Subject: Enclosed benchtop liquid handler for our rental fleet

Hello,

We rent laboratory machines to drug and diagnostics companies. Units change sites every few months, strangers run them, and they get knocked and spilled on. We need an enclosed benchtop liquid handler, 80 a year.

It needs a head that fills 96 wells at once with disposable tips, eight single channels that work without throwaway parts, and a gripper that moves plates up to 0.5 kg. The deck holds 20 microplates (ANSI/SLAS 1 and 4: 127.76 x 85.48 mm, wells at 9 mm). Every tool should reach every place. The 96 channels must each take 180 microlitres in one stroke. Pushing on a full set of tips takes 1,000 N. The head should cross the deck from end column to end column in 1.5 s.

Our benches allow 1,300 mm of width, 760 mm of depth and 1,400 mm of height, pumps and controllers included, and carry 150 kg. Supply is 230 V, and the whole machine may draw 700 W.

Opening any door, or pressing a stop button, must halt all motion. A plate must not fall if the power fails. A spill on the deck must not reach the electrics. Our technician should get at the power electronics without clearing the deck.

We can pay 60,000 euros a unit, with tooling inside that price. I assume you have what any instrument maker has: an assembly hall, a machine shop, and suppliers for castings, mouldings, rubber, sheet metal, profiles, welding, gears, small turned and formed parts, printed plastics and circuit boards.

Please send us your proposal.

Regards,
Fleet purchasing

---

**What loads the machine**

Four cases settle most sizes: 1,000 N pushed upward into the structure at any plate place, an emergency stop from full speed, a spill, and a power cut with a plate in the gripper.

**1. Twenty places: five columns by four rows**

Columns stand 143 mm apart and rows 101.6 mm. This gives a machine 1,170 mm wide over the side doors' handles and 690 mm deep. Four columns by five rows would add a row: 690 + 102 = 792 mm, too deep for the bench.

The deck is 10 mm aluminium plate. The same plate in steel would add about 31 kg (945 x 636 x 10 mm) and use up the whole mass margin.

**2. One gantry carries all three tools**

A moving deck would need 636 mm plus 305 mm of stroke, which is too deep. A second bridge, 234 mm wide, needs room to park and takes the width to about 1,400 mm. It also needs more rails, ball screws and servos, so the price aim rules it out too.

The tools therefore sit side by side, and this costs reach. X travels 650 mm. The 96-channel head reaches all 20 places, the needles the four right columns, and the gripper the four left ones. Full reach for all needs 572 mm between the end columns, 216 mm between the outer tools and 49.5 mm for the needles to cross half a plate: 838 mm of travel and a machine 1,358 mm wide. If head and gripper change places, the outer tools stand about 163 mm apart, which saves 53 mm, and columns 140 mm apart save 4 x 3 = 12 mm. That leaves 1,293 mm: so it must be, with clearances, rail loads and mass worked out again.

**3. The frame leaves the deck open**

Four extruded posts join a milled base to a top frame that carries the gantry. Their hollow section is also the duct for cables and hoses. Turned end for end, one section serves both hands, so one die is enough.

**4. X and Y: fast screws**

A belt is cheaper, but the motor's encoder can't see its stretch. I use 16 mm ball screws with 16 mm lead.

- Speed: 500 mm/s is 1,875 rev/min. The 847 mm X screw may turn at up to about 2,700 rev/min, a fifth short of whirling (15.1 x 10⁷ x 13 / 847², for a root of about 13 mm). Full reach makes it 847 + 123 = 970 mm long, and it may still turn at about 2,090. A 10 mm lead would need 3,000.
- Force: 0.6 N m gives 2π x 0.6 / 0.016 x 0.9 = 210 N.
- Stopping about 40 kg (estimated, with the inertia of screw and motor) within 10 mm takes 40 x 12.5 = 500 N, against 630 N peak.

Tip seating bends the bridge most at mid-span. The head hangs off-centre, so one 15 mm strip takes 82 %: 818 N x 576 mm / 4 = 118 N m. Where screw holes leave 63 mm of width, that is about 50 MPa without the rail's help, well under the yield of 6061-T6. Without the rails the two strips would bow 2.3 and 0.5 mm, so the tilt must be worked out with them, then measured; the bridge may have to be thicker.

**5. Z: 1,000 N**

A 12 mm screw with 5 mm lead needs 1,000 x 0.005 / (2π x 0.9) = 0.88 N m, and the servo gives 0.9. A 16 mm lead would need 2.8 N m. The screw can run back, so this motor has a spring brake.

A motor in line above the screw would run into the bridge. It hangs beside the screw instead, with a 1:1 belt.

The push acts 118 mm in front of the screw, and the rail blocks stand 123 mm apart in height. Each pair bears 1,000 x 118 / 123 = 960 N, or 480 N a block, of about 5,600 N static rating.

**6. The 96 channels**

A 3 mm plunger over 30 mm moves 212 microlitres. Two 8 x 2 ball screws, turned by one stepper and one belt, keep the plunger plate level. A retainer holds the plungers loosely, so each centres in its own O-ring.

The last 13 mm of downward travel pushes a stripper plate. Its steps free two columns of tips at a time, so the force never comes from all 96. The small screw bearings limit the drive to 400 N, or 4.2 N a seal, and to 600 N for short.

**7. Eight single channels**

Steel needles, rinsed in a basin on the deck, avoid disposables. Each needle hangs on a round rack with its own motor. The motors lie along the row of needles, each 45 mm long at a pitch of 9 mm, so they stand at eight heights. Each gives 0.12 N m / 7.5 mm = 16 N.

The syringe pumps need 44.5 mm each, wider in all than the head's cover, so they stand on the roof. So do the two controllers: beside the machine they would break the width limit, and at 120 mm they are too high for the 112 mm base frame. Screws hold them all there, since a knock could push them off their rubber feet. The pumps' case and the lower controller are screwed to the roof tray from below, before it goes onto the machine, and a rubber ring round each screw seals its holes. The wash controller is to drain onto the lid below it, so the top of that lid has no holes: four clips tie the walls of the two cases together.

**8. The gripper must keep its plate**

One pinion drives both jaws with 20 N each. A 0.5 kg plate pulls with √(4.9² + 6.25²) = 7.9 N in a stop at 12.5 m/s², and needs a friction of 7.9 / 40 = 0.20. Without power a spring holds with 9 N, which needs 0.44. Silicone pads should give that, but perhaps not enough if the axes lose their power at full speed and run into the buffers, which stop them harder: even squeezed flat, 8 mm give a peak of 0.5² / 0.008 = 31 m/s², which needs 0.91. A stronger spring or a ledge under the plate must be worked out. The lift's 4 mm lead may run back under the load, so its motor has a spring brake too.

**9. Wet above, live below**

The power electronics lie on a pan under the deck and are reached from behind with the rear apron off. The deck's front and rear lips overhang the aprons, silicone strips close its sides, and the plate nests' screw holes are blind. Floors shut the side bays. But the mains inlet's frame stands out 2 mm past the rear lip, and its switch 6.5 mm, so a spill would run onto it: the rear apron needs a drip guard.

**10. Doors and stop**

Acrylic doors pivot 50 mm inside their edges and open until they lie on the posts. Six lock sensors, four door-foot switches and the stop button go straight to a safety relay. It calls a quick stop, and 0.2 s later cuts the motors' supply and drops the brakes of Z and the gripper's lift. The wash and vacuum pumps have a supply of their own, so a contactor cuts their 24 V at the same moment.

**How the pieces are made at 80 a year**

- Plates, blocks and housings: milled 6061, with bearing seats bored and cross plates dowelled; a few flat ones are laser-cut. They need jigs, but no dies or moulds.
- Covers, trays, cases and their clips: laser-cut 5052, bent where needed, with reliefs at the lips.
- Posts and cover rib: extruded 6063, with constant sections.
- Hood ends: moulded ABS with draft and screw bosses. This is the dearest tool for 160 pieces a year.
- Plungers: headed from wire, then ground; 7,680 a year suit it.
- Mandrels and columns: turned stainless steel.
- Basin: milled polypropylene. Its lid, the guides and the valve manifold: milled acetal.
- Bought: rails, ball screws, bearings, motors, drives, supplies, valves, pumps, locks.

**Assembly and service**

1. Base frame, posts, pan with electronics, aprons, deck, nests, basin.
2. Top plates, beams, X rails.
3. Bridge with carriage, Z drive, slide and tools, built aside and set on the X blocks.
4. X screw and cross plates, energy chains, head cover.
5. Roof tray with the pumps' case and the lower controller, the rest of the hood, doors, upper controller.

The loom climbs the left rear post, follows the X and Y chains, and reaches the head in a hanging loop. The head's cover hangs on bayonet slots for service.

**Check against the brief**

- 20 places: met, 5 x 4.
- Every tool at every place: missed. The 96-channel head reaches 20, needles and gripper 16 each; 12 are common to all.
- 180 microlitres: met, 212.
- 1,000 N seating: to be tested, with the bridge's tilt. By calculation the rail blocks and the bridge bear it, and the Z servo only just reaches it, with 0.88 of its 0.9 N m before the belt's loss. Its short-time torque must be confirmed, or a larger one fitted.
- Deck crossing in 1.5 s: met by calculation, 572 / 500 + 0.1 = 1.2 s.
- 0.5 kg plate: to be tested, for the pads' friction.
- No falling plate without power: open for a mains cut at full speed until the grip is changed, then to be tested. Otherwise the spring keeps the grip, and the brake holds the lift.
- Size: met, 1,170 x 690 x 1,260 mm of 1,300 x 760 x 1,400. Full reach makes it about 1,293 mm wide, which the new layout must confirm.
- 150 kg: met by estimate, 120 kg at 1,170 mm width, to be added up again for full reach.
- 230 V: met, but through three mains leads.
- 700 W: not shown. The sum passes by 5 % on an assumed efficiency of 0.88, to be measured; under 0.83 the motors' limit must drop. With the motor supply at its full 350 W, the known loads would add up to about 635 W before losses, and 635 / 0.88 = 722 W with them. The I/O controller's sockets could feed outside devices with up to 108 W more. So the motion board holds the motors to 250 W, and the I/O controller holds its sockets together to 2 A, or 48 W: (250 + 285 + 48) / 0.88 = 663 W.
- Halt by doors and button: to be tested, for the axes and for the wash and vacuum pumps behind their contactor.
- Spill: missed at the mains inlet until its guard is drawn, then to be tested.
- Access to electronics: met, from the rear; the 115 x 30 mm supplies pass windows of 186 x 68 mm.
- Single channels without throwaway parts: met by steel needles; carry-over is to be tested.
- Changing sites: not shown. X and Y have no brake, so a transport lock and lifting points must be added.
- Price: not costed; to be added up with tooling against 60,000 euros before release. One gantry, milled and laser-cut parts and few tools serve it.

Other weak spots: seal drag must stay within 400 N, the basin washes only the needles, and a large spill on the roof can run into the hood, so its joints and cable holes must be sealed. But the hood panels' lips stand about 10 mm above the roof, and the cases' feet are 3 mm high: with seals alone the water would rise into the cases. A drain has to be worked out with them. Three of the wash controller's six drain holes open 30 - 14 = 16 mm in front of the lower controller, so a leak would drip on the plugs there. These three must be left out; the three behind them drain the same floor.

The model that follows doesn't have full reach, the roof's seals and drain, the drip guard, the surer grip or the transport gear yet, and it still has the wash controller's three front drain holes. We hold back its release for all of these.

design.py (build123d, millimetres) builds the pieces and their assembly, and ends with product, the parts list, where each made piece names the folder of its shop programs. Part 1 of 6:

FILE: design.py
"""Enclosed liquid handler: a 96-channel head, eight single channels and a gripper on an XYZ gantry, over a deck of 20 places.

Pieces that occur once are laid out on the machine's own datum (the bench, under the middle of the deck), so that a hole
pattern stands once for the two pieces and the screws that share it. Pieces that repeat have an origin of their own.
"""

import math
from collections import defaultdict
from contextlib import contextmanager
from typing import NamedTuple

from build123d import *


UP, DOWN, LEFT, RIGHT, FRONT, BACK = (0, 0, 1), (0, 0, -1), (-1, 0, 0), (1, 0, 0), (0, -1, 0), (0, 1, 0)
BOTH = (-1, 1)
HERE = (Location(),)
HALF_TURN = (Location(), Rot(0, 0, 180))
STANDING = (Align.CENTER, Align.CENTER, Align.MIN)
CUT = Mode.SUBTRACT

# ---------------------------------------------------------------- standard sizes

PITCH = {2: 0.4, 2.5: 0.45, 3: 0.5, 4: 0.7, 5: 0.8, 6: 1, 8: 1.25, 10: 1.5, 12: 1.75}  # ISO 261 coarse
CLEARANCE = {2: 2.4, 2.5: 2.9, 2.9: 3.4, 3: 3.4, 3.5: 4, 4: 4.5, 4.2: 4.8, 5: 5.5, 6: 6.6, 12: 13.5}  # ISO 273 medium
CAP_HEAD = {2: 3.8, 2.5: 4.5, 3: 5.5, 4: 7, 5: 8.5, 6: 10, 12: 18}  # ISO 4762
COUNTERBORE = {2: 4.4, 2.5: 5.2, 3: 6.5, 4: 7.8, 5: 9.5, 6: 11}
CAP, BUTTON, FLUSH, SET, TAPPING = "ISO4762", "ISO7380", "ISO10642", "ISO4026", "TAPPING"
LEAD_IN, BOND = 0.5, 0.03  # of bearing seats: chamfer, and play for retaining compound
JOURNAL = 0.007  # a k5 seat is so much larger than its bearing's bore
NIP = 0.1  # a fixed bearing stands out of its seat, so that the cap clamps it
BELT_SET = 0.5  # a motor shifts so far either way to tension its belt
FLAT, FLAT_L = 0.4, 13  # a set screw bears on a flat, at this share of the shaft's diameter from its axis
TIP_ROOM = 0.3  # between a screw and the end of its hole
DOWEL, DOWEL_TIGHT, DOWEL_SLIP, DOWEL_IN = 4, 3.99, 4.02, 6  # ISO 2338 m6: its two reamed holes, and how far it enters each
DOWEL_SLOT = 6  # length of the slot for the second of two pins that stand far apart
DATUM_OUT = 3.5  # a rail or its block is pushed against pins that stand out so far
LABWARE = (127.76, 85.48)  # microplate footprint, ANSI/SLAS 1
WELL = 9  # well pitch, ANSI/SLAS 4


class Screws(NamedTuple):
    """A set of like screws: where their heads bear, the way that the shanks point, what they clamp, and how deep the heads lie."""

    kind: str
    m: float
    length: float
    heads: list
    way: tuple
    grip: float
    sunk: float = 0


class Dowels(NamedTuple):
    """A set of like pins: where they cross a joint's face, the way into the piece that holds them, how deep, and how far they stand out."""

    spots: list
    way: tuple
    deep: float = DOWEL_IN
    out: float = DOWEL_IN


class Guide(NamedTuple):
    """Catalogue sizes of a profile rail and its block."""

    name: str
    rail_w: float
    rail_h: float
    m: float
    sink: float
    height: float
    gap: float
    block_w: float
    block_l: float
    holes: tuple
    thread: float
    kg_per_m: float
    block_grams: float


class BallScrew(NamedTuple):
    """Catalogue sizes of a ball screw's flanged nut."""

    d: float
    lead: float
    body: float
    length: float
    flange: float
    flange_t: float
    flats: float
    circle: float
    m: float
    grams: float


class Motor(NamedTuple):
    """A motor with a square flange (NEMA ICS 16)."""

    side: float
    length: float
    square: float
    m: float
    pilot: float
    shaft: float
    reach: float


class Unit(NamedTuple):
    """A supply, drive or the like on a sheet: its middle, its size, and its tapped holes with the depth that a screw may enter.

    Its own length runs along x, with the terminals at +x; on the sheet they face the front. A supply has vents and may have a fan.
    """

    at: tuple
    size: tuple
    holes: tuple
    m: float = 4
    enters: float = 6
    vents: tuple = ()  # along, across, and their middle
    fan: float = 0

    @property
    def terminals(self):
        return int(self.size[1] / 12.5)


RAIL_15 = Guide("15, standard", 15, 15, 4, 5.3, 28, 4.3, 34, 61.4, (26, 26), 5, 1.45, 180)
MINI_15 = Guide("miniature 15, standard", 15, 10, 3, 4.5, 16, 4, 32, 42.1, (20, 25), 4, 1.06, 59)
MINI_12 = Guide("miniature 12, standard", 12, 8, 3, 4.5, 13, 3, 27, 34.7, (15, 20), 3.5, 0.65, 34)
MINI_7 = Guide("miniature 7, standard", 7, 4.8, 2, 2.3, 8, 1.5, 17, 22.5, (8, 12), 2.5, 0.22, 10)
MINI_7_LONG = MINI_7._replace(name="miniature 7, long", block_l=30.8, holes=(13, 12), block_grams=15)
SCREW_16 = BallScrew(16, 16, 32, 38, 53, 10, 38, 42, 4, 228)
SCREW_12 = BallScrew(12, 5, 24, 40, 40, 10, 30, 32, 4, 137)
SCREW_8 = BallScrew(8, 2, 14, 16, 27, 4, 18, 21, 3, 22)
SERVO = Motor(56.4, 72, 47.14, 4, 38.1, 8, 21)
BRAKE_SERVO = SERVO._replace(length=115, reach=26)
STEPPER_23 = SERVO._replace(length=56, shaft=6.35, reach=26)
STEPPER_14 = Motor(35, 34, 26, 3, 22, 5, 28)
STEPPER_11 = Motor(28, 81, 23, 2.5, 22, 5, 0)  # with its brake
PAIR_7001, PAIR_7000, PAIR_695 = (12, 28, 16), (10, 26, 16), (5, 13, 8)  # bore, outside, width
BALL_6000, BALL_608, BALL_696 = (10, 26, 8), (8, 22, 7), (6, 15, 5)
BUFFER_H, LOCK_NUT_H, COUPLING, DRIVE_END = 8, 8, (25, 30), (10, 40)
SENSOR_L, RACK_SENSOR_L, LOCK_SENSOR, FOOT_SWITCH = 18, 10, (8, 20), (10, 24)
CASE_HOLE, ROOF_HOLE, SMALL_HOLE, POST_HOLE = (25, 21), (29, 25), (11, 7), (20, 16)  # grommets: hole and bore
LINK, LINK_ROOM, LINK_FLOOR = (24, 22, 22), (18, 16), 4  # the end link of an energy chain
LINK_MID = LINK_FLOOR + LINK_ROOM[1] / 2
FLANGE_T, HUB_H, BELT_T = 1, 6, 0.8  # of the pulleys and their belts


def corners(a, b):
    return [(i * a / 2, j * b / 2) for i in BOTH for j in BOTH]


def row(count, pitch, middle=0):
    return [middle + (k - (count - 1) / 2) * pitch for k in range(count)]


def datum_pins(spots, way):
    return Dowels(spots, way, 10 - DATUM_OUT, DATUM_OUT)


def nut_holes(screw):
    return [polar(screw.circle / 2, a) for a in (30, 150, 210, 330)]


# ---------------------------------------------------------------- posts and base

POST_X, POST_Y, POST_R = 492, 255, 90  # centre and radius of the post's round face
POST_FACET, POST_FLAT = 19, 31
POST_WALL, POST_PAD = 3.5, 8
POST_Z, HOOD_Z = 73, 755
GROOVE_ANGLES, GROOVE_W, GROOVE_DEEP = (37, 45, 53), 2, 1.2
FOOT_AT, FOOT_D = (29, 15), 40
POST_PORTS = [polar(77, a) for a in (15, 75)]
POST_INLET, POST_OUTLET = (1, 20, 135), (42, 42)  # cable way through the post
OPEN_X, OPEN_Y = POST_X - POST_FACET, POST_Y - POST_FACET
FACE_Y = POST_Y + POST_R - POST_FACET

DECK_Z, DECK_T, DECK_X, DECK_Y = 200, 10, 472.5, 318
FRAME_Z, FRAME_TOP = 78, DECK_Z - DECK_T
END_T, BAR_T, BAR_Y, RIB_Y = 12, 10, 280, 160
END_X = OPEN_X - END_T
SIDE_X, SHELF_T, PAN_T, SKIN_T, BEND_R = 560, 6, 2, 1.5, 2
PAN_Z = FRAME_Z - PAN_T
DECK_LIP, DECK_SEAL, SEAL_SQUEEZE = (2.5, 2), (2, 587), 0.3  # keep a spill out of the base
SHELF_X = DECK_X + DECK_SEAL[0] - SEAL_SQUEEZE
FRAME_ROWS = (95, 173)
BAR_WINDOWS = row(4, 226)

POST_SCREWS = Screws(CAP, 6, 20, [(END_X, s * 307, z) for s in BOTH for z in FRAME_ROWS], RIGHT, END_T)
BAR_SCREWS = Screws(CAP, 5, 16, [(OPEN_X - 6, y, z) for y in row(3, BAR_Y) for z in FRAME_ROWS], LEFT, END_T - 6, 6)
RIB_SCREWS = Screws(CAP, 5, 20, [(END_X, s * RIB_Y, z) for s in BOTH for z in FRAME_ROWS], RIGHT, END_T)
DECK_SCREWS = Screws(FLUSH, 5, 20, [(x, y, DECK_Z) for x in row(3, 400) for y in row(3, BAR_Y)], DOWN, DECK_T)
PAN_SCREWS = Screws(BUTTON, 4, 10, [(x, 0, PAN_Z) for x in row(4, 226)], UP, PAN_T)
APRON_SCREWS = Screws(BUTTON, 4, 12, [(x, -BAR_Y, PAN_Z - SKIN_T) for x in row(4, 226)], UP, PAN_T + SKIN_T)
SIDE_APRON_SCREWS = Screws(BUTTON, 4, 10, [(SIDE_X + SKIN_T, s * RIB_Y, z) for s in BOTH for z in FRAME_ROWS], LEFT, SKIN_T)
SHELF_SCREWS = Screws(FLUSH, 4, 12, [(535, s * RIB_Y, DECK_Z) for s in BOTH], DOWN, SHELF_T)
FLOOR_SCREWS = Screws(BUTTON, 4, 10, [(x, s * RIB_Y, PAN_Z) for x in (495, 540) for s in BOTH], UP, PAN_T)
DECK_DOWELS = Dowels([(x, 0, FRAME_TOP) for x in row(2, 600)], DOWN)

COLUMNS, ROWS = row(5, 143, 43), row(4, 101.6, -61)
LOCATOR_T, LOCATOR_PLAY, TAB_W, TAB_H, TAB_LEAN = 2, 0.2, 10, 13, 12
TAB_X, TAB_Y, EAR = 53, 30, (4, 40, 55)
SEAT_Z, SEAT_RIM, LOCATOR_HOLE = 2 * LOCATOR_T, 9, 3.1
LOCATOR_SCREWS = Screws(BUTTON, 3, 8, [(s * 14, s * 50, SEAT_Z) for s in BOTH], DOWN, SEAT_Z)
LOCATORS = [Pos(x, y, DECK_Z) for x in COLUMNS for y in ROWS]

BASIN_X, BASIN_Y, BASIN, BASIN_LID = 478, 15, (88, 110, 44), (76, 100, 8)
WELL_X, WELL_D, SUMP_X, BASIN_ROOM = BASIN_X - 6, 4.5, (480, 506), 84
SUMP_Z, WEIR_Z, LEDGE_Z = DECK_Z + 12, DECK_Z + 26, DECK_Z + 34
DRAIN, OVERFLOW = ((492, BASIN_Y + s * 28) for s in BOTH)
RINSE, RINSE_HOLE, BASIN_THREAD = (WELL_X, BASIN_Y + BASIN[1] / 2, DECK_Z + 9), (505, 125), (10, 1, 10)
BASIN_SCREWS = Screws(CAP, 4, 55, [(452, BASIN_Y + s * 36, DECK_Z + 47) for s in BOTH], DOWN, 47, 5)

# With the rear apron off, each unit on the pan passes a window of the rear bar; an angled key reaches its screws
FILTER, SAFETY_RELAY = Unit((385, 205), (85, 50, 40), (61, 26)), Unit((385, 85), (100, 100, 45), (76, 76))
MOTOR_SUPPLY = Unit((50, 160), (215, 115, 30), (150, 50), 4, 4, (14, 12, 26.5), 60)
LOGIC_SUPPLY, FUSES = MOTOR_SUPPLY._replace(at=(200, 160)), Unit((297, 85), (70, 50, 36), (30, 26))
DRIVES = [Unit((x, 205), (118, 75, 34), (94, 51)) for x in row(4, 90, -225)]
PAN_UNITS = [FILTER, SAFETY_RELAY, FUSES, MOTOR_SUPPLY, LOGIC_SUPPLY, *DRIVES]
TERMINAL_STEP, TERMINAL_PITCH = 17, 9.5
BOARD_T, STANDOFF_H, SPACER_H, BOARD_INSET = 1.6, 10, 6, 5
MOTION_BOARD, MOTION_AT, EARTH_AT = (150, 90), (-225, 72), (320, 245)
REAR_Y, PANEL_Z = DECK_Y + SKIN_T, 134
APRON_EARTH, TAG_T = (385, REAR_Y, PANEL_Z), 0.8
FRAME_EARTH = Screws(BUTTON, 4, 8, [(226, BAR_Y - BAR_T / 2 - TAG_T, PANEL_Z)], BACK, TAG_T)
PAN_EARTHS, FRONT_EARTH, SIDE_EARTH_Y = [(x, -120) for x in row(2, 840)], (385, -302, PAN_Z - SKIN_T), -122
DECK_EARTH = Screws(BUTTON, 4, 6, [(420, -200, FRAME_TOP - TAG_T)], UP, TAG_T)
INLET_X, FAN_X, PORT_X, STOP_Y = 339, -113, row(3, 50, 113), -90
INLET_CUT, FAN, FAN_SQUARE, STOP_HOLE = (27.5, 47.5), (80, 25), 71.5, 22.3
BASE_FAN, APRON_TOP = (FAN_X, REAR_Y, PANEL_Z), DECK_Z - DECK_LIP[1] - 0.3
PORT_SCREWS = Screws(BUTTON, 3, 6, [(x + s * 12.5, REAR_Y, PANEL_Z) for x in PORT_X for s in BOTH], FRONT, SKIN_T)

# ---------------------------------------------------------------- top frame and hood

TOP_T, TOP_INSET, TOP_X, TOP_HORN = 12, 6, 495, (405, 276, 318)
TOP_Z = HOOD_Z + TOP_T
HOOD_T = 2
BEAM_Y, BEAM_W, BEAM_X, BEAM_Z, BEAM_TOP, RAIL_SHOULDER = 288, 25, 500, HOOD_Z + HOOD_T, 817, 2
CROSS_X, CROSS_T, CROSS_TOP, CROSS_ARCH, CROSS_FOOT = 450, 12, 922, 848, 30
ROOF_BAR_Y, ROOF_BAR = 110, (12, 25)
ROOF_Z, ROOF_Y = CROSS_TOP + HOOD_T, 268
HOOD_SHOULDER, HOOD_EDGE, HOOD_SLOPE, HOOD_LIP_Y = 917, 12, 8, 272
CROWN_Z, CROWN_R, TUCK, RIM_X, CAP_WALL = 956, 1800, 34, 445, 3
DRAFT, BOSS_D, ROOF_X = 0.6, 7.2, 478
ROOF_HOLES = [(-300, 200), (380, 195)]  # tubes and cables of the roof units

PORT_TOP_SCREWS = Screws(CAP, 6, 25, [(POST_X + a, s * (POST_Y + b), TOP_Z) for a, b in POST_PORTS for s in BOTH], DOWN, TOP_T)
POST_TOP_SCREWS = Screws(CAP, 12, 35, [(POST_X + FOOT_AT[0], s * (POST_Y + FOOT_AT[1]), TOP_Z) for s in BOTH], DOWN, TOP_T)
BEAM_SCREWS = Screws(CAP, 6, 50, [(x, s * BEAM_Y, BEAM_TOP - 11) for x in (438, 485) for s in BOTH], DOWN, BEAM_TOP - 11 - TOP_Z, 11)
CROSS_SCREWS = Screws(CAP, 5, 40, [(CROSS_X + CROSS_T / 2, s * BEAM_Y + a, BEAM_TOP + CROSS_FOOT) for s in BOTH for a in row(2, 15)], DOWN, CROSS_FOOT)
BEAM_DOWELS = Dowels([(462, s * BEAM_Y, TOP_Z) for s in BOTH], DOWN)
CROSS_DOWELS = Dowels([(s * (CROSS_X + CROSS_T / 2), -BEAM_Y, BEAM_TOP) for s in BOTH], DOWN)
ROOF_BAR_SCREWS = Screws(CAP, 5, 25, [(CROSS_X + CROSS_T, s * ROOF_BAR_Y, CROSS_TOP - ROOF_BAR[1] / 2) for s in BOTH], LEFT, CROSS_T)
ROOF_SCREWS = Screws(BUTTON, 4, 10, [(CROSS_X + CROSS_T / 2, y, ROOF_Z) for y in row(2, 440)], DOWN, HOOD_T)
HOOD_SCREWS = Screws(BUTTON, 4, 10, [(x, -BEAM_Y, HOOD_Z) for x in (-385, -250, 250, 385)], UP, HOOD_T)
HOOD_END_SCREWS = Screws(TAPPING, 3.5, 13, [(ROOF_X - 8, y, CROSS_TOP) for s in BOTH for y in (s * 185, s * 228)], UP, HOOD_T)

# ---------------------------------------------------------------- doors

DOOR_T, DOOR_W, DOOR_Z, DOOR_TOP = 5, 469, DECK_Z + 2, HOOD_Z - 2
PIVOT_D, PIVOT_L = 6, 16  # shoulder screw, ISO 7379
PIVOT_IN, PIVOT_BACK = 50, 14  # from the door's edge, and from its outer face
PIVOT_X, PIVOT_Y = OPEN_X - 2.5 - PIVOT_IN, DECK_Y - PIVOT_BACK
SIDE_PIVOT = (SIDE_X + 1 - PIVOT_BACK, OPEN_Y - 2.5 - PIVOT_IN)
DOOR_REACH, SIDE_REACH = DOOR_W - PIVOT_IN, SIDE_PIVOT[1] + OPEN_Y - 3
LOCK_REACH, LOCK_Z, LOCK_BACK, CAM_L = DOOR_REACH - 115, 742, 24, 24
FRONT_HANDLE, SIDE_HANDLE, REAR_HANDLE, REAR_LOCK = DOOR_REACH - 69, DOOR_REACH - 35, 397, 352
HANDLE_LEGS, HANDLE_D, HANDLE_OUT = (453, 505, 533), 9, 24
NOTCH_X, NOTCH = -208, (30, 42)
BLOCK_W, BLOCK_H, HINGE_H, HINGE_LUG = 18, 17, 35, 12
DOOR_FACE, DOOR_BACK = -PIVOT_BACK, DOOR_T - PIVOT_BACK
BLOCK_Z = DECK_Z + 1
BLOCK_SCREWS = Screws(BUTTON, 3, 12, [(s * 6, DOOR_FACE, BLOCK_Z + 7) for s in BOTH], BACK, DOOR_T)
HINGE_SCREWS = Screws(BUTTON, 3, 12, [(s * 6, DOOR_FACE, DOOR_TOP - 7) for s in BOTH], BACK, DOOR_T)
HINGE_LEG_SCREW = Screws(BUTTON, 3, 8, [(0, DOOR_FACE, DOOR_TOP - 29)], BACK, DOOR_T)
CATCH_REACH, GLIDE_T, GLIDE_Z = DOOR_REACH - 52, 12, DECK_Z + 0.5
MAGNET, MAGNET_HOLE, MAGNET_Y = (8, 5), 7.9, DOOR_BACK + GLIDE_T / 2
FRONT_SWITCHES = [(s * (PIVOT_X - CATCH_REACH), MAGNET_Y - PIVOT_Y, DECK_Z) for s in BOTH]
SIDE_SWITCHES = [(s * (SIDE_PIVOT[0] - MAGNET_Y), CATCH_REACH - SIDE_PIVOT[1], DECK_Z) for s in BOTH]
CATCH_SCREWS = Screws(BUTTON, 3, 12, [(s * 6, DOOR_FACE, BLOCK_Z + 9) for s in BOTH], BACK, DOOR_T)
STRIKE, STRIKE_T = (100, 34), 5
STRIKE_SCREWS = Screws(BUTTON, 4, 16, [(s * 35, DECK_Y - DOOR_T - BEAM_Y, -STRIKE_T) for s in BOTH], UP, STRIKE_T)
KEEPERS = [s * x for s in BOTH for x in (PIVOT_X - LOCK_REACH, REAR_LOCK)]  # slots for the cams
KEEPER, KEEPER_DEEP, KEEPER_HOOD_W = (46, 4), 11, 6  # the hood panel only lets the cams pass
KEEPER_Y, SIDE_KEEPER = LOCK_BACK + 1 - DECK_Y, (SIDE_X - LOCK_BACK, LOCK_REACH - SIDE_PIVOT[1])
# Where the faces of the sensors lie that see the locks' cams
END_SENSORS = [(x, KEEPER_Y - KEEPER[1] / 2, BEAM_Z + 6) for x in KEEPERS]
SENSOR_WALL, SIDE_SENSOR_OUT = 12, 0.3  # a side door's sensor stands into the slot, and still sees the cam on the far wall
SIDE_SENSORS = [(SIDE_KEEPER[0] - KEEPER[1] / 2 + SIDE_SENSOR_OUT, s * SIDE_KEEPER[1], HOOD_Z + TOP_T / 2) for s in BOTH]

# ---------------------------------------------------------------- gantry

X0, X_TRAVEL = 2, 650  # where the bridge stands
X_RANGE = (-X_TRAVEL / 2 - X0, X_TRAVEL / 2 - X0)
Y_RANGE, Z_RANGE = (-5, 337), (-120, 30)
X_HOLES, X_RAIL_L, Y_HOLES, Y_RAIL_L = row(15, 60), 890, row(9, 60), 530
BRIDGE_Z, BRIDGE_T, BRIDGE_Y = BEAM_TOP + RAIL_15.height, 15, 308
BRIDGE_TOP, BRIDGE_X = BRIDGE_Z + BRIDGE_T, CROSS_X - BUFFER_H - X_TRAVEL / 2
BRIDGE_WINDOW = (44, -284, 279)
GAUGE = 85  # half the distance between the Y rails, and between the X blocks
CARRIAGE_TOP, CARRIAGE_T, CARRIAGE_X, CARRIAGE_Y = BRIDGE_Z - RAIL_15.height, 12, 162, (-255, -71)
CARRIAGE_Z = CARRIAGE_TOP - CARRIAGE_T
Y_BLOCKS = row(2, 112, -163)
NUT_RISE, NUT_BLOCK_L, NUT_FOOT = 32, 28, (42, 12)
X_AXIS_Z, Y_AXIS_Z = BRIDGE_TOP + NUT_RISE, CARRIAGE_TOP + NUT_RISE
HOUSING, HOUSING_L, CAP_T, WING, WING_HOLE = 57, 65, 6, 58, 51
X_SHOULDER, Y_SHOULDER, Y_END, Y_END_T = HOUSING_L - CROSS_X - CROSS_T, 140, -262, 10
X_NUT, Y_NUT = X0 + 78, Y_END + BUFFER_H - Y_RANGE[0] + NUT_BLOCK_L  # faces that the flanges lie on
GANTRY_BUFFER_D, X_BUFFERS, Y_BUFFERS = 15, [s * y for s in BOTH for y in (234, 254)], row(2, 44)
BRIDGE_MID = BRIDGE_Z + BRIDGE_T / 2
X_SENSOR, Y_SENSOR = (-CROSS_X, -200, BRIDGE_MID + 2), (X0 - 14, Y_END, Y_AXIS_Z + 14)  # the mouths of their holes
SENSOR_BACK = SENSOR_L - 1  # a home sensor lies so far behind the face that bears the buffers, out of their stroke
X_TRAY_Y, X_TRAY_Z, Y_TRAY, Y_TRAY_Z = (132, 260), 881, (78, 440), 822
X_BRACKET, Y_BRACKET, LOOM_CROSSING = (X0 - 60, 96), (X0 + 148, -165), -85
LOOM_X, LOOP_CROSSING = X0 - 50, 352  # the loom passes under the X screw clear of its housing, and under the back plate
X_CHAIN_Y, X_CHAIN_Z, X_ARM_Z = (150, 242), X_TRAY_Z + HOOD_T + LINK_MID, X_TRAY_Z + 2 * HOOD_T + LINK[2]
Y_CHAIN_X, Y_CHAIN_Z, Y_ARM_X = X0 + BRIDGE_X + 16, Y_TRAY_Z + HOOD_T + LINK_MID, X0 + BRIDGE_X + Y_TRAY[0] + 4

X_BLOCK_SCREWS = Screws(CAP, 4, 12, [(X0 + x + a, y + b, BRIDGE_TOP - 7) for x, y in corners(2 * GAUGE, 2 * BEAM_Y) for a, b in corners(*RAIL_15.holes)], DOWN, BRIDGE_T - 7, 7)
Y_BLOCK_SCREWS = Screws(CAP, 4, 12, [(X0 + s * GAUGE + a, y + b, CARRIAGE_Z + 4) for s in BOTH for y in Y_BLOCKS for a, b in corners(*RAIL_15.holes)], UP, CARRIAGE_T - 4, 4)
# The front X rail and the left Y and Z rails are the masters, with their blocks; the others are set by running the slides along
BRIDGE_PINS = datum_pins([(X0 + x, (RAIL_15.block_w + DOWEL) / 2 - BEAM_Y, BRIDGE_Z) for x in row(2, 2 * GAUGE + 34)], UP)
Y_RAIL_PINS = datum_pins([(X0 - GAUGE - (RAIL_15.rail_w + DOWEL) / 2, y, BRIDGE_Z) for y in row(2, 420)], UP)
CARRIAGE_PINS = datum_pins([(X0 - GAUGE - (RAIL_15.block_w + DOWEL) / 2, y, CARRIAGE_TOP) for y in Y_BLOCKS], DOWN)
# A screw drive has its origin on the fixed bearing's shoulder, with the thread along +z and the motor behind.
CAP_SCREWS_16 = Screws(CAP, 3, 12, [(a, b, CAP_T) for a, b in corners(32, 34)], DOWN, CAP_T)  # the heads pass those of the nut's screws
Y_MOTOR_SCREWS = Screws(CAP, 4, 12, [(a, b, -HOUSING_L - 5) for a, b in corners(SERVO.square, SERVO.square)], UP, 5)
X_MOTOR_SCREWS = Y_MOTOR_SCREWS._replace(length=25, grip=5 + CROSS_T)
HOUSING_SCREWS = Screws(CAP, 5, 25, [(s * WING_HOLE, HOUSING / 2 - 6, z) for s in BOTH for z in (-12, -53)], FRONT, HOUSING / 2 - 6 - (BRIDGE_TOP - Y_AXIS_Z), 6)
Y_END_SCREWS = Screws(CAP, 5, 20, [(X0 + s * WING_HOLE, Y_END - Y_END_T / 2, BRIDGE_TOP + 8) for s in BOTH], DOWN, 8)
NUT_SCREWS_16 = Screws(CAP, 4, 20, [(a, b, -SCREW_16.flange_t) for a, b in nut_holes(SCREW_16)], UP, SCREW_16.flange_t)
NUT_BLOCK_SCREWS = Screws(CAP, 5, 22, [(s * 35, NUT_FOOT[1] - NUT_RISE, z) for s in BOTH for z in (7, 21)], FRONT, NUT_FOOT[1])
X_TRAY_SCREWS = Screws(CAP, 4, 12, [(CROSS_X - HOOD_T, y, X_TRAY_Z + 16) for y in (150, 240)], RIGHT, HOOD_T)
Y_TRAY_SCREWS = Screws(BUTTON, 4, 10, [(X0 + BRIDGE_X + HOOD_T, y, BRIDGE_MID) for y in row(3, 190)], LEFT, HOOD_T)
X_BRACKET_SCREWS = Screws(BUTTON, 4, 10, [(X_BRACKET[0] + s * 8, X_BRACKET[1], BRIDGE_TOP + HOOD_T) for s in BOTH], DOWN, HOOD_T)
LINK_SCREWS = Screws(BUTTON, 3, 6, [(x, 0, -HOOD_T) for x in row(2, 14)], UP, HOOD_T)
Y_BRACKET_SCREWS = Screws(BUTTON, 4, 10, [(Y_BRACKET[0], Y_BRACKET[1] + s * 8, CARRIAGE_TOP + HOOD_T) for s in BOTH], DOWN, HOOD_T)

# ---------------------------------------------------------------- carriage, Z drive and cover

ARRAY_X, ARRAY_Y, TIP_Z = 56, -213, 335
SLIDE_Y, SLIDE_T, SLIDE_X, SLIDE_Z = -163, 10, (-85, 136), (355, 693)
SLIDE_BACK = SLIDE_Y + SLIDE_T
BACK_Y, BACK_T, BACK_Z = SLIDE_BACK + MINI_15.height, 12, (398, 425, 724)
BACK_REAR = BACK_Y + BACK_T
CHEEK_T, CHEEK_Y, LOOM_Y, LOOM_Z, CHEEK_WINDOW = 8, (-170, -152), -209, 780, (42, (752, 790))
CHEEK_X = CARRIAGE_X - CHEEK_T
Z_X, Z_Y, Z_GAUGE = 40, -95, 79  # the Z screw's axis
Z_BLOCKS, Z_HOLES, Z_RAIL_L, Z_RAIL_AT = (545, 668), row(8, 40), 320, 562
Z_NUT, Z_NUT_BLOCK, Z_END, Z_END_T, Z_SHOULDER = 608, (44, 30), 438, 12, 747
Z_TOP, Z_SHELF_T, Z_CENTRES, Z_CAP_T = 773, 7, 54, 4
TOWER = (Z_X - 22, Z_X + Z_CENTRES + 29)
Z_SENSOR = (Z_X - 40, BACK_Y, SLIDE_Z[1] + Z_RANGE[1] - 8)
Z_BELT, Z_TEETH = (3, 9), 24  # pitch and width

CHEEK_SCREWS = Screws(CAP, 4, 16, [(X0 + s * (CHEEK_X + 3.5), y, CARRIAGE_TOP - 5) for s in BOTH for y in (-245, -200, -135)], DOWN, CARRIAGE_T - 5, 5)
BACK_SCREWS = Screws(FLUSH, 5, 20, [(X0 + CARRIAGE_X, BACK_Y + BACK_T / 2, z) for z in (445, 575, 710)], LEFT, CHEEK_T)
Z_BLOCK_SCREWS = Screws(CAP, 3, 10, [(Z_X + s * Z_GAUGE + b, SLIDE_Y + 3.5, z + a) for s in BOTH for z in Z_BLOCKS for a, b in corners(*MINI_15.holes)], BACK, SLIDE_T - 3.5, 3.5)
Z_DRIVE_SCREWS = Screws(CAP, 5, 16, [(Z_X + s * 14, BACK_Y + 5.5, Z_SHOULDER + 13) for s in BOTH], BACK, BACK_T - 5.5, 5.5)
Z_END_SCREWS = Z_DRIVE_SCREWS._replace(heads=[(Z_X + s * 14, BACK_Y + 5.5, Z_END - Z_END_T / 2) for s in BOTH])
Z_CAP_SCREWS = Screws(CAP, 3, 10, [(Z_X + a, Z_Y + b, Z_SHOULDER - Z_CAP_T) for a, b in corners(28, 28)], UP, Z_CAP_T)
Z_MOTOR_SCREWS = Screws(CAP, 4, 12, [(Z_X + Z_CENTRES + a, Z_Y + b, Z_TOP - Z_SHELF_T - 5) for a, b in corners(SERVO.square, SERVO.square)], UP, 5)
Z_NUT_SCREWS = Screws(CAP, 4, 20, [(Z_X + a, Z_Y + b, Z_NUT + SCREW_12.flange_t) for a, b in nut_holes(SCREW_12)], DOWN, SCREW_12.flange_t)
Z_LINK_SCREWS = Screws(CAP, 4, 20, [(Z_X + a, SLIDE_Y, Z_NUT - Z_NUT_BLOCK[1] / 2 + b) for a, b in corners(30, 16)], BACK, SLIDE_T)
CHEEK_DOWELS = Dowels([(X0 + s * (CHEEK_X + CHEEK_T / 2), -167, CARRIAGE_Z) for s in BOTH], DOWN)
Z_DRIVE_DOWELS = Dowels([(Z_X, BACK_REAR, z) for z in row(2, 14, Z_SHOULDER + 13)], FRONT)
Z_END_DOWEL = Dowels([(Z_X, BACK_REAR, Z_END - Z_END_T / 2)], FRONT)
Z_RAIL_PINS = datum_pins([(Z_X - Z_GAUGE - (MINI_15.rail_w + DOWEL) / 2, BACK_Y, z) for z in row(2, 240, Z_RAIL_AT)], BACK)
SLIDE_PINS = datum_pins([(Z_X - Z_GAUGE + (MINI_15.block_w + DOWEL) / 2, SLIDE_BACK, z) for z in Z_BLOCKS], FRONT)

COVER_X, COVER_Y, COVER_R, COVER_Z, COVER_REAR = CARRIAGE_X + SKIN_T, -277, 22, (423, 697), -128
SKIRT_Z, SKIRT_STEP, SKIRT_R, SKIRT_REAR = (344, 416, 440), -81, 20, -155
COVER_RIB_X, COVER_RIB, COVER_GROOVES = 7, (84, 32, 9), row(3, 12.5)
COVER_SCREW_Y, COVER_SLOT_Z = -144, 645
HOOK_Z, HOOK_DROP = 615, 7  # the cover hangs on its upper screws by bayonet slots
COVER_SCREWS = Screws(BUTTON, 4, 8, [(X0 + COVER_X, COVER_SCREW_Y, z) for z in (465, HOOK_Z)], LEFT, SKIN_T)
COVER_RIB_SCREWS = Screws(BUTTON, 3, 6, [(COVER_RIB_X + s * 6, COVER_Y + SKIN_T, z) for s, z in zip(BOTH, (460, 670))], FRONT, SKIN_T)

# ---------------------------------------------------------------- 96-channel head, about the middle of the mandrels' tips

HEAD_AT = Pos(ARRAY_X, ARRAY_Y, TIP_Z)
CHANNELS = [(x, y) for x in row(12, WELL) for y in row(8, WELL)]
HEAD_X, HEAD_Y, HEAD_BACK_T = 79, 42, 8
BARREL_Z, BARREL_TOP, BARREL_D = 20, 76, 3.3
PLUNGER_D, PLUNGER_L, PLUNGER_HEAD, STROKE, STRIP = 3, 59, (5, 2), 30, 13  # 212 microlitres a stroke
SEAL_SEAT, SEAL_LEAD, SEAL_PLATE_T, SEAL_PLATE_HOLE, PLATE_X = (4.7, 1.4), 0.2, 3, 3.6, 53.5
RETAINER_Z, RETAINER_T, DRIVE_PLATE_T = BARREL_TOP + SEAL_PLATE_T + 3 + STRIP, 6, 10
DRIVE_PLATE_Z = RETAINER_Z + RETAINER_T
DRIVE_PLATE_TOP = DRIVE_PLATE_Z + DRIVE_PLATE_T
MOTOR_PLATE_Z, MOTOR_PLATE_T = 204, 10
HEAD_TOP = MOTOR_PLATE_Z + MOTOR_PLATE_T
HEAD_SCREW_X, HEAD_MOTOR_Y, IDLER_AT, IDLER_D = 65, -10, (19, 1.75), 13
HEAD_BELT, HEAD_TEETH = (2.5, 6), (16, 32)
MANDREL_D, MANDREL_TIP, MANDREL_BORE, MANDREL_COLLAR, MANDREL_THREAD = 5.2, 3.6, 1.5, (7, 3), 6
STRIPPER_T, STRIPPER_HOLE, STRIPPER_COLUMNS, COLUMN_D, COLUMN_HEAD = 4, 6, corners(118, 60), 5.1, (9, 5)
TIP_SEAT = (4.8, 2, 8)  # the slow taper that a tip grips: its small diameter, and from where to where
STRIPPER_STEP = 0.6  # from one pair of columns to the next
STRIPPER_TOP = BARREL_Z - MANDREL_COLLAR[1]
SPRING_SEAT = (8.5, 10)
SPRING_Z = BARREL_TOP - SPRING_SEAT[1]
STRIP_SPRING = (0.6, 8, DRIVE_PLATE_Z - COLUMN_HEAD[1] - SPRING_Z)  # wire, outside, fitted length
HEAD_SENSOR = (-25, HEAD_Y, DRIVE_PLATE_TOP + STROKE - 5)

SEAL_SCREWS = Screws(CAP, 3, 8, [(x, s * 38, BARREL_TOP + SEAL_PLATE_T) for x in row(3, 45) for s in BOTH], DOWN, SEAL_PLATE_T)
RETAINER_SCREWS = Screws(CAP, 3, 12, [(x, s * 37, DRIVE_PLATE_TOP - 3.5) for x in row(3, 36) for s in BOTH], DOWN, DRIVE_PLATE_T - 3.5, 3.5)
HEAD_NUT_SCREWS = Screws(CAP, 3, 12, [(s * HEAD_SCREW_X + b, a, DRIVE_PLATE_TOP + SCREW_8.flange_t) for s in BOTH for a, b in nut_holes(SCREW_8)], DOWN, SCREW_8.flange_t)
BARREL_SCREWS = Screws(FLUSH, 5, 16, [(s * 70, HEAD_Y + HEAD_BACK_T, z) for s in BOTH for z in (30, 60)], FRONT, HEAD_BACK_T)
# The motor plate is set down on the screws' bearings, within the play of these holes, before it is tightened.
MOTOR_PLATE_SCREWS = Screws(CAP, 4, 12, [(x, HEAD_Y + 3.5, MOTOR_PLATE_Z + MOTOR_PLATE_T / 2) for x in row(3, 65)], FRONT, 3.5, HEAD_BACK_T - 3.5)
HEAD_MOTOR_SCREWS = Screws(CAP, 4, 12, [(a, HEAD_MOTOR_Y + b, MOTOR_PLATE_Z - 5) for a, b in corners(SERVO.square, SERVO.square)], UP, 5)
HEAD_SCREWS = Screws(CAP, 5, 16, [(s * 46, HEAD_Y, z) for s in BOTH for z in (152, 190)], BACK, HEAD_BACK_T)
HEAD_FOOT_SCREWS = Screws(CAP, 5, 16, [(x, HEAD_Y + HEAD_BACK_T + SLIDE_T, 45) for x, _, _ in HEAD_SCREWS.heads[::2]], FRONT, SLIDE_T)
HEAD_DOWELS = Dowels([(s * 70, HEAD_Y, 45) for s in BOTH], BACK, HEAD_BACK_T + DOWEL_IN)  # through the head's back, from block to slide
HEAD_STOP = Screws(CAP, 4, 6, [(0, HEAD_Y, DRIVE_PLATE_TOP + STROKE + CAP_HEAD[4] / 2)], BACK, 0)
STRIPPER_SCREWS = Screws(BUTTON, 3, 10, [(x, y, STRIPPER_TOP - STRIPPER_T) for x, y in STRIPPER_COLUMNS], UP, STRIPPER_T)

# ---------------------------------------------------------------- eight single channels

MODULE, PINION_TEETH, PINION_FACE, PINION_HUB, PINION_BORE = 0.5, 30, 4, (8, 4), 2
PINION_R, BACKLASH = MODULE * PINION_TEETH / 2, 0.05
LIFT_T, LIFT_Y, LIFT_Z, LIFT_GUIDE_T, LIFT_TRAVEL = 13, -264, (420, 566), 10, 100
RACK_D, RACK_BORE, RACK_TEETH_FROM, RACK_GAPS = 7, 3, 23, 144
RACK_Z = LIFT_Z[0] - LIFT_GUIDE_T
RACK_L = LIFT_Z[1] + LIFT_GUIDE_T + LIFT_TRAVEL - RACK_Z
LIFT_X = SLIDE_X[1] + LIFT_T / 2
RACK_X = LIFT_X + PINION_R + RACK_D / 2 - MODULE
LIFT_ROWS = row(8, WELL, ARRAY_Y)
LIFT_LEVELS = [row(8, 16, 495)[k] for k in (0, 2, 4, 6, 1, 3, 5, 7)]  # neighbours in height lie far apart across
LIFT_SIDES = [1] * 4 + [-1] * 4  # the front four motors lie behind their pinions, the others before them
LIFT_MOTOR, LIFT_WEB, LIFT_PILOT = (10, 45, 6, 9), 6, 6.02  # diameter, length, nose, free shaft; the nose's length and its seat
LIFT_WEBS = [y + s * (PINION_FACE / 2 + 1) for y, s in zip(LIFT_ROWS, LIFT_SIDES)]
NEEDLE_L, NEEDLE_D, FLAG_T = 47.8, 1.27, 1
RACK_SENSOR_X, RACK_SENSOR_TOP, LEAD_GROOVE = RACK_X - 7, RACK_Z + 0.3 + RACK_SENSOR_L, (5, 6)
NOSE_SCREWS = Screws(SET, 3, 4, [(LIFT_X - FLAT * LIFT_MOTOR[2] - 4, y + s * LIFT_WEB / 2, z) for y, z, s in zip(LIFT_WEBS, LIFT_LEVELS, LIFT_SIDES)], RIGHT, 0)
LIFT_SCREWS = Screws(CAP, 4, 20, [(SLIDE_X[1] + LIFT_T, SLIDE_Y + SLIDE_T / 2, z) for z in (LIFT_LEVELS[0] + 9, LIFT_LEVELS[3] + 9)], LEFT, LIFT_T)
GUIDE_HOLES, GUIDE_PINS = ([(LIFT_X - 2, y) for y in spots] for spots in ((-255, -159), (-240, -195)))
GUIDE_DOWELS = [Dowels([(x, y, z) for x, y in GUIDE_PINS], way, DOWEL_IN, LIFT_GUIDE_T) for z, way in zip(LIFT_Z, (UP, DOWN))]
UPPER_GUIDE_SCREWS = Screws(CAP, 3, 16, [(x, y, LIFT_Z[1] + LIFT_GUIDE_T) for x, y in GUIDE_HOLES], DOWN, LIFT_GUIDE_T)
LOWER_GUIDE_SCREWS = Screws(CAP, 3, 16, [(x, y, RACK_Z) for x, y in GUIDE_HOLES], UP, LIFT_GUIDE_T)

VALVES, VALVE_Y, MANIFOLD_Y, MANIFOLD_Z = row(8, 11.5, 97), -193, -206, (670, 694)
VALVE_THREAD, VALVE_SEAT, PORT_DEEP, PORT_BORE, PORT_L, INLET_Z = 10, 12.8, 6, 1.2, 7, 682.4
MANIFOLD_SCREWS = Screws(CAP, 3, 50, [(x, MANIFOLD_Y, MANIFOLD_Z[0] + 4) for x in row(2, 46, 97)], BACK, SLIDE_Y - MANIFOLD_Y)
HEAD_BOARD, HEAD_BOARD_AT = (140, 56), (55, 640)
HEAD_PLUG_X = 26
HEAD_PLUG_SCREW = Screws(CAP, 3, 10, [(HEAD_PLUG_X - 20, SLIDE_Y + SLIDE_T / 2, SLIDE_Z[1] + 4)], DOWN, 4)


GRIP_X, GRIP_Z, GRIP_T, GRIP_BODY = -63, 413, 8, (52, 86)
GRIP_AT = Pos(GRIP_X, ARRAY_Y, GRIP_Z)
GRIP_TRAVEL, GRIP_BLOCK_Z, GRIP_HOLES, GRIP_RAIL = 90, 533, row(5, 25, 5), (128, 490)
GRIP_SCREW_Y, GRIP_LEAD, GRIP_SCREW_L = -196, 4, 128
CARRY = -50  # a plate up to 44 high is lifted so far, and stays under the head; only open jaws go higher
ARM_Y, ARM_T, ARM_TOP, ARM_LEDGE = SLIDE_Y - MINI_12.height, 6, 555, 8
LIFT_BRACKET_Z, GRIP_SENSOR = (558, 568), (GRIP_X - 10.5, SLIDE_Y, ARM_TOP + CARRY - 2)  # it sees the arm from just under CARRY upward
JAW_RANGE, JAW_OPEN, JAW_T, JAW_RAIL, JAW_BLOCK = (-3, 11), 50, 8, (17, 38), -20
JAW_TOP = -MINI_7.height
JAW_GAPS, JAW_TEETH_FROM, JAW_HOLES, JAW_TAIL = 18, -17, row(2, 15), (14, SLIDE_Y - ARRAY_Y - 2)
NOSE_Z = GRIP_Z + JAW_TOP + CARRY, GRIP_Z + JAW_TOP + CARRY + 15  # the slide's nose, which the tail of a shut jaw meets
JAW_MOTOR, JAW_WEB, JAW_BORE = (13, 45, 8, 14), 4, 3
FINGER, PAD = (24, 3, 59), (24, 2, 14)
JAW_RAIL_Y = JAW_BLOCK + sum(JAW_RANGE) / 2
JAW_SPRING = (0.8, 6, 2 * (JAW_OPEN - 3) - 3)  # wire, outside, fitted length
GRIP_BOARD, GRIP_BOARD_AT, HOLDER_Z = (74, 124), (-99, -229, 408), (426, 450)

ARM_SCREWS = Screws(CAP, 3, 8, [(GRIP_X + b, ARM_Y - ARM_T + 1, GRIP_BLOCK_Z + a) for a, b in corners(*MINI_12.holes)], BACK, ARM_T - 1, 1)
GRIP_BODY_SCREWS = Screws(CAP, 3, 10, [(s * 5, ARM_Y - ARM_T / 2 - ARRAY_Y, 3.5) for s in BOTH], UP, GRIP_T - 3.5, 3.5)
LIFT_BRACKET_SCREWS = Screws(CAP, 3, 55, [(GRIP_X + s * 17.5, GRIP_SCREW_Y - 16, sum(LIFT_BRACKET_Z) / 2) for s in BOTH], BACK, SLIDE_Y - GRIP_SCREW_Y + 16)
GRIP_MOTOR_SCREWS = Screws(CAP, 2.5, 10, [(GRIP_X + a, GRIP_SCREW_Y + b, LIFT_BRACKET_Z[0] + 3) for a, b in corners(STEPPER_11.square, STEPPER_11.square)], UP, 7, 3)
GRIP_STOP = Screws(CAP, 5, 8, [(GRIP_X + 10, SLIDE_Y, GRIP_BLOCK_Z - GRIP_TRAVEL - (MINI_12.block_l + CAP_HEAD[5]) / 2)], BACK, 0)
JAW_SCREWS = Screws(CAP, 2, 8, [(JAW_RAIL[0] + b, JAW_BLOCK + a, JAW_TOP - 6) for a, b in corners(*MINI_7.holes)], UP, 6, JAW_T - 6)
JAW_STOPS = Screws(CAP, 3, 6, [(JAW_RAIL[0] - 6.5, JAW_BLOCK + end + s * (MINI_7.block_l + CAP_HEAD[3]) / 2, 0) for s, end in zip(BOTH, JAW_RANGE)], UP, 0)
FINGER_SCREWS = Screws(BUTTON, 3, 8, [(s * 7, -JAW_OPEN - PAD[1] - FINGER[1], JAW_TOP - JAW_T / 2) for s in BOTH], BACK, FINGER[1])
SPRING_POST = Screws(CAP, 3, 16, [(0, 3 - JAW_OPEN, JAW_TOP - JAW_T - 8)], UP, 8)
HOLDER_X, HOLDER_T = GRIP_BOARD_AT[0] + SPACER_H, 8
HOLDER_SCREWS = Screws(CAP, 4, 16, [(HOLDER_X, SLIDE_Y + SLIDE_T / 2, z) for z in (HOLDER_Z[0] + 6, HOLDER_Z[1] - 6)], RIGHT, HOLDER_T)
GRIP_BOARD_SCREWS = Screws(BUTTON, 3, 6, [(GRIP_BOARD_AT[0] - BOARD_T, GRIP_BOARD_AT[1] + s * 30, sum(HOLDER_Z) / 2) for s in BOTH], RIGHT, BOARD_T)

# ---------------------------------------------------------------- syringe pumps, about the lower edge of the face

PUMP_PITCH, PUMP_W, PUMP_H, PUMP_WALL, PUMP_SHELF = 44.5, 44, 127, 8, (64, 76, 84)
VALVE_Z, VALVE_D, VALVE_L, SYRINGE_Y, SYRINGE_STROKE = 107, 30, 22, -12, 30
SLED_Z, SLED_H, SLED_ARM, SLED_SLOT = 43, 14, 9, 13
PUMP_RAIL_X, PUMP_RAIL_L, PUMP_HOLES, PUMP_BLOCK_Z = 13, 62, row(4, 15), SLED_Z + 3.5
PUMP_SCREW, PUMP_SCREW_D, PUMP_LEAD, PUMP_CENTRES, PUMP_TEETH = (-4, 28), 6.35, 2, 35, 16
PUMP_MOTOR = (PUMP_SCREW[0], PUMP_SCREW[1] + PUMP_CENTRES)
PUMP_SENSOR, PUMP_BOARD, PUMP_BOARD_T = (PUMP_RAIL_X, 19), (42, 84), 2.4
SLED_SCREWS = Screws(CAP, 2, 8, [(PUMP_RAIL_X + b, PUMP_WALL + MINI_7.height + 6, PUMP_BLOCK_Z + a) for a, b in corners(*MINI_7_LONG.holes)[:2]], FRONT, 6)
PUMP_MOTOR_SCREWS = Screws(CAP, 3, 12, [(PUMP_MOTOR[0] + s * STEPPER_14.square / 2, PUMP_MOTOR[1] + s * STEPPER_14.square / 2, PUMP_SHELF[1] - 4) for s in BOTH], DOWN, 8, 4)
VALVE_SCREWS = Screws(CAP, 2.5, 30, [(s * 11, 3 - VALVE_L, VALVE_Z) for s in BOTH], BACK, VALVE_L - 3 + PUMP_WALL, 3)
PUMP_SHELF_SCREWS = Screws(FLUSH, 3, 16, [(s * 6, 0, PUMP_SHELF[0] + 6) for s in BOTH], BACK, PUMP_WALL)
PUMP_BOARD_SCREWS = Screws(BUTTON, 3, 6, [(s * 15, PUMP_SHELF[2] + PUMP_BOARD_T, PUMP_SHELF[0] + 6) for s in BOTH], FRONT, PUMP_BOARD_T)
PUMP_FOOT_SCREWS = Screws(BUTTON, 3, 8, [(s * 14, PUMP_WALL / 2, -SKIN_T) for s in BOTH], UP, SKIN_T)

# ---------------------------------------------------------------- roof units, each about the middle of its lower front edge

CASE_FOOT, CASE_LIP, LIP_IN, CASE_LEDGE, BANK_EDGE = 3, 16, 32, 16, 6
BANK, IO_CASE, WASH_CASE = (384, 160, 147), (380, 255, 120), (380, 255, 121)
BANK_AT = Pos(-240, -218, ROOF_Z + CASE_FOOT)
IO_AT = Pos(163, -250, ROOF_Z + CASE_FOOT)

WASH_AT = Pos(166, -280, ROOF_Z + 2 * CASE_FOOT + IO_CASE[2])
ON_ROOF = ((BANK, BANK_AT), (IO_CASE, IO_AT))
CASE_STEP = IO_AT.position.Y - WASH_AT.position.Y  # the upper case stands so far forward
CLIP_X, CLIP_W, CLIP_HOLES = row(2, 120), 24, (-12, 14)  # the holes' heights from the top of the lower case
PUMPS = [Pos(x, SKIN_T + BEND_R, SKIN_T) for x in row(8, PUMP_PITCH)]
BANK_WINDOW = (356, 7, 131)
BANK_FAN, BANK_INLETS = (125, BANK[1], 75), (-150, -45, 25)
IO_SWITCH, IO_SWITCH_CUT, IO_LAMP, IO_SOCKET, IO_ROW_Z = (-135.5, 83), (22, 26), (-135, 45), (-136, 24), 21
IO_PORTS = row(8, 13, -57.5) + row(8, 16.5, 83)
WASH_PORTS, WASH_PORT_Z = row(4, 40.5), 58
CASE_BOARD, CASE_BOARD_AT = (150, 80), (-70, 90)
CASE_SUPPLY = Unit((100, 183), (129, 97, 30), (105, 77), 3, 2, (12, 10, -8.5))
WASH_VALVES, VACUUM_PUMP = Unit((95, 52), (54, 110, 60), (16, 86)), Unit((-80, 205), (70, 140, 75), (30, 116))
PUMP_CONTACTOR = Unit((41, 160), (68, 17, 50), (54, 9), 3, 2)  # beside the supply, behind the wall
CASE_INLET, CASE_GROMMET, CASE_EARTH_AT, LID_EARTH = (150, 75), (-100, 95), (165, 205), (WASH_CASE[0] / 2, 180, 70)
INTAKE, INTAKE_H = (WASH_PORTS[0], VACUUM_PUMP.at[1], SKIN_T + VACUUM_PUMP.size[2]), 14
EXHAUST, EXHAUST_H, EXHAUST_PORT = (-25, *INTAKE[1:]), 10, (-25, WASH_CASE[1], 105)
VACUUM_PORTS = [(0, x - VACUUM_PUMP.at[0], VACUUM_PUMP.size[2]) for x, _, _ in (INTAKE, EXHAUST)]
# The wash controller's mains side lies behind a wall, and its supply stands clear of a floor that drains
PARTITION, PARTITION_GROMMET, SUPPLY_RISE = (30, 92), (112, 55), 9
WASH_DRAINS = [(x, y) for x in (-160, 12, 165) for y in (14, 78)]
PARTITION_SCREWS = Screws(TAPPING, 2.9, 6.5, [(PARTITION[0] - 9, y, 0) for y in (140, 235)], UP, SKIN_T)
LEDGE_SCREWS = Screws(TAPPING, 2.9, 6.5, [(x, 10, WASH_CASE[2]) for x in row(2, 180)], DOWN, SKIN_T)
WASH_PUMP_Y, WASH_PUMP_RISE, WASH_PUMP_D, WASH_PUMP_FEET = -10, 49, 82, (80, 70)
WASH_MOTOR, WASH_PUMP_BOLTS = (70, 120), [polar(30, a) for a in range(45, 360, 90)]
WASH_SWITCH_SCREWS = [(-10, 3, 12), (0, 3, 12), (0, -7, 12)]

# ---------------------------------------------------------------- features


def along(point, way, x=None):
    """A place at a point, with its z along a way."""
    return Location(Plane(point, x_dir=x, z_dir=way))


def across(y):
    """A sketch plane at y whose coordinates are x and z; it is extruded toward the front."""
    return Plane.XZ.offset(-y)


def shifted(point, way, distance):
    return tuple(Vector(point) + Vector(way) * distance)


def moved(screws, *places):
    """The same screws, seen from outside of the places that carry them."""
    way = Vector(screws.way).transform(Plane(places[0]).reverse_transform, is_direction=True)
    return screws._replace(heads=[tuple((place * Pos(head)).position) for place in places for head in screws.heads], way=tuple(way))


def outline(points, plane=Plane.XY):
    """A polygon; a third number at a corner is its radius."""
    with BuildSketch(plane) as sketch:
        with BuildLine():
            Polyline(*[p[:2] for p in points], close=True)
        make_face()
        for radius in {p[2] for p in points if len(p) > 2}:
            spots = [Vector(p[:2]) for p in points if p[2:] == (radius,)]
            fillet([v for v in sketch.vertices() if any((Vector(v) - s).length < 1e-4 for s in spots)], radius)
    return sketch.sketch


def symmetric(half):
    """An outline from its right half."""
    return [*half, *((-p[0], *p[1:]) for p in half[::-1])]


def prism(points, plane, depth, mode=Mode.ADD):
    extrude(outline(points, plane), amount=depth, dir=plane.z_dir, mode=mode)


def slab(x, y, z, r=0, axis=Axis.Z, mode=Mode.ADD):
    """A block between two limits on each axis, with the edges along one axis rounded."""
    block = Solid.make_box(*(abs(b - a) for a, b in (x, y, z)), Plane(tuple(min(limits) for limits in (x, y, z))))
    add(block.fillet(r, block.edges().filter_by(axis)) if r else block, mode=mode)


def span(size, middle=0):
    return middle - size / 2, middle + size / 2


def pins(points, way, d, length, mode=Mode.ADD):
    with Locations(*[along(p, way) for p in points]):
        Cylinder(d / 2, length, align=STANDING, mode=mode)


def drill(points, way, d, depth):
    pins(points, way, d, depth, CUT)


def countersink(points, way, d, hole):
    with Locations(*[along(p, way) for p in points]):
        Cone(d / 2, hole / 2, (d - hole) / 2, align=STANDING, mode=CUT)


def seat(points, way, d, depth):
    """A bored seat with its lead-in."""
    drill(points, way, d, depth)
    countersink(points, way, d + 2 * LEAD_IN, d)


def tap(points, way, m, depth):
    """A blind tapped hole, with the tap drill run on past the thread."""
    drill(points, way, m, depth)
    drill(points, way, m - PITCH[m], depth + 2 * PITCH[m])


def clear(screws):
    """Clearance holes for a set of screws, counterbored or countersunk where the heads lie deep."""
    drill(screws.heads, screws.way, CLEARANCE[screws.m], screws.grip)
    if screws.kind == FLUSH:
        countersink(screws.heads, screws.way, 2.24 * screws.m, CLEARANCE[screws.m])
    if screws.sunk:
        drill(screws.heads, -Vector(screws.way), COUNTERBORE[screws.m], screws.sunk)


def mouths(screws):
    return [shifted(head, screws.way, screws.grip) for head in screws.heads]


def tapped(screws, through=None):
    """The tapped holes that a set of screws goes into: blind, or through a wall of that thickness."""
    if through:
        drill(mouths(screws), screws.way, screws.m, through)
    else:
        tap(mouths(screws), screws.way, screws.m, screws.length - screws.grip + 2 * PITCH[screws.m])


def ream(points, way, d, depth):
    """A blind reamed hole, with its drill run on past the reamer."""
    drill(points, way, d, depth)
    drill(points, way, round(d - 0.2, 1), depth + 1)


def pinned(dowels):
    """The holes that a set of pins is pressed into."""
    ream(dowels.spots, dowels.way, DOWEL_TIGHT, dowels.deep)


def slipped(dowels):
    """The holes that slip over a set of pins."""
    ream(dowels.spots, -Vector(dowels.way), DOWEL_SLIP, dowels.out + TIP_ROOM)


def slotted(dowels):
    """A hole and a slot that slip over two pins: the hole places the piece, and the slot only keeps it from turning."""
    first, second = map(Vector, dowels.spots)
    slipped(dowels._replace(spots=[first]))
    with BuildSketch(Plane(second, x_dir=second - first, z_dir=-Vector(dowels.way))) as slot:
        SlotOverall(DOWEL_SLOT, DOWEL_SLIP)
    extrude(slot.sketch, amount=dowels.out + TIP_ROOM, mode=CUT)


def turned(points, mode=Mode.ADD):
    """A round body from its half section (radius, z)."""
    revolve(outline(points, Plane.XZ), Axis.Z, mode=mode)


def folded(points, plane, t, depth, r=BEND_R):
    """A bent sheet along the corners of its middle line, with inner bend radius r."""
    middle, sides = [Vector(p) for p in points], []
    for side in BOTH:
        beside = lambda p, d: p + Vector(-d.Y, d.X) * side * t / 2
        last, edges = beside(middle[0], (middle[1] - middle[0]).normalized()), []
        for a, b, c in zip(middle, middle[1:], middle[2:]):
            into, out = (b - a).normalized(), (c - b).normalized()
            half = math.acos(into.dot(out)) / 2
            lead = (r + t / 2) * math.tan(half)
            start, end = beside(b - into * lead, into), beside(b + out * lead, out)
            edges += [Edge.make_line(last, start), Edge.make_tangent_arc(start, into, end)]
            last = end
        sides.append([*edges, Edge.make_line(last, beside(middle[-1], (middle[-1] - middle[-2]).normalized()))])
    ends = [Edge.make_line(sides[0][k] @ u, sides[1][k] @ u) for k, u in ((0, 0), (-1, 1))]
    extrude(plane * Face(Wire(sides[0] + sides[1] + ends)), amount=depth, dir=plane.z_dir)


def rack_gaps(first, count, pitch_line):
    """The gaps of a rack whose teeth point toward -x, along y."""
    lean, half = math.tan(math.radians(20)), math.pi * MODULE / 4 + BACKLASH / 2
    tip, root = 1.2 * MODULE, 1.25 * MODULE
    with BuildSketch() as gaps:
        with Locations(*[(pitch_line, first + k * math.pi * MODULE) for k in range(count)]):
            Polygon((-tip, -half - tip * lean), (root, root * lean - half), (root, half - root * lean), (-tip, half + tip * lean), align=None)
    return gaps.sketch


def rail_screws(guide, holes, length, places):
    """The screws of a rail that lies along x on z = 0."""
    grip = guide.rail_h - guide.sink
    return moved(Screws(CAP, guide.m, length, [(x, 0, grip) for x in holes], DOWN, grip), *places)


# ---------------------------------------------------------------- where rails and drives lie

X_RAILS = [Pos(0, s * BEAM_Y, BEAM_TOP) for s in BOTH]
Y_RAILS = [along((X0 + s * GAUGE, 0, BRIDGE_Z), DOWN, BACK) for s in BOTH]
Z_RAILS = [along((Z_X + s * Z_GAUGE, BACK_Y, Z_RAIL_AT), FRONT, UP) for s in BOTH]
GRIP_RAILS = [along((GRIP_X, SLIDE_Y, GRIP_RAIL[1]), FRONT, UP)]
JAW_RAILS = [turn * along((JAW_RAIL[0], JAW_RAIL_Y, 0), DOWN, BACK) for turn in HALF_TURN]
PUMP_RAILS = [along((PUMP_RAIL_X, PUMP_WALL, PUMP_BLOCK_Z - SYRINGE_STROKE / 2), BACK, UP)]
X_RAIL_SCREWS, Y_RAIL_SCREWS = rail_screws(RAIL_15, X_HOLES, 20, X_RAILS), rail_screws(RAIL_15, Y_HOLES, 20, Y_RAILS)
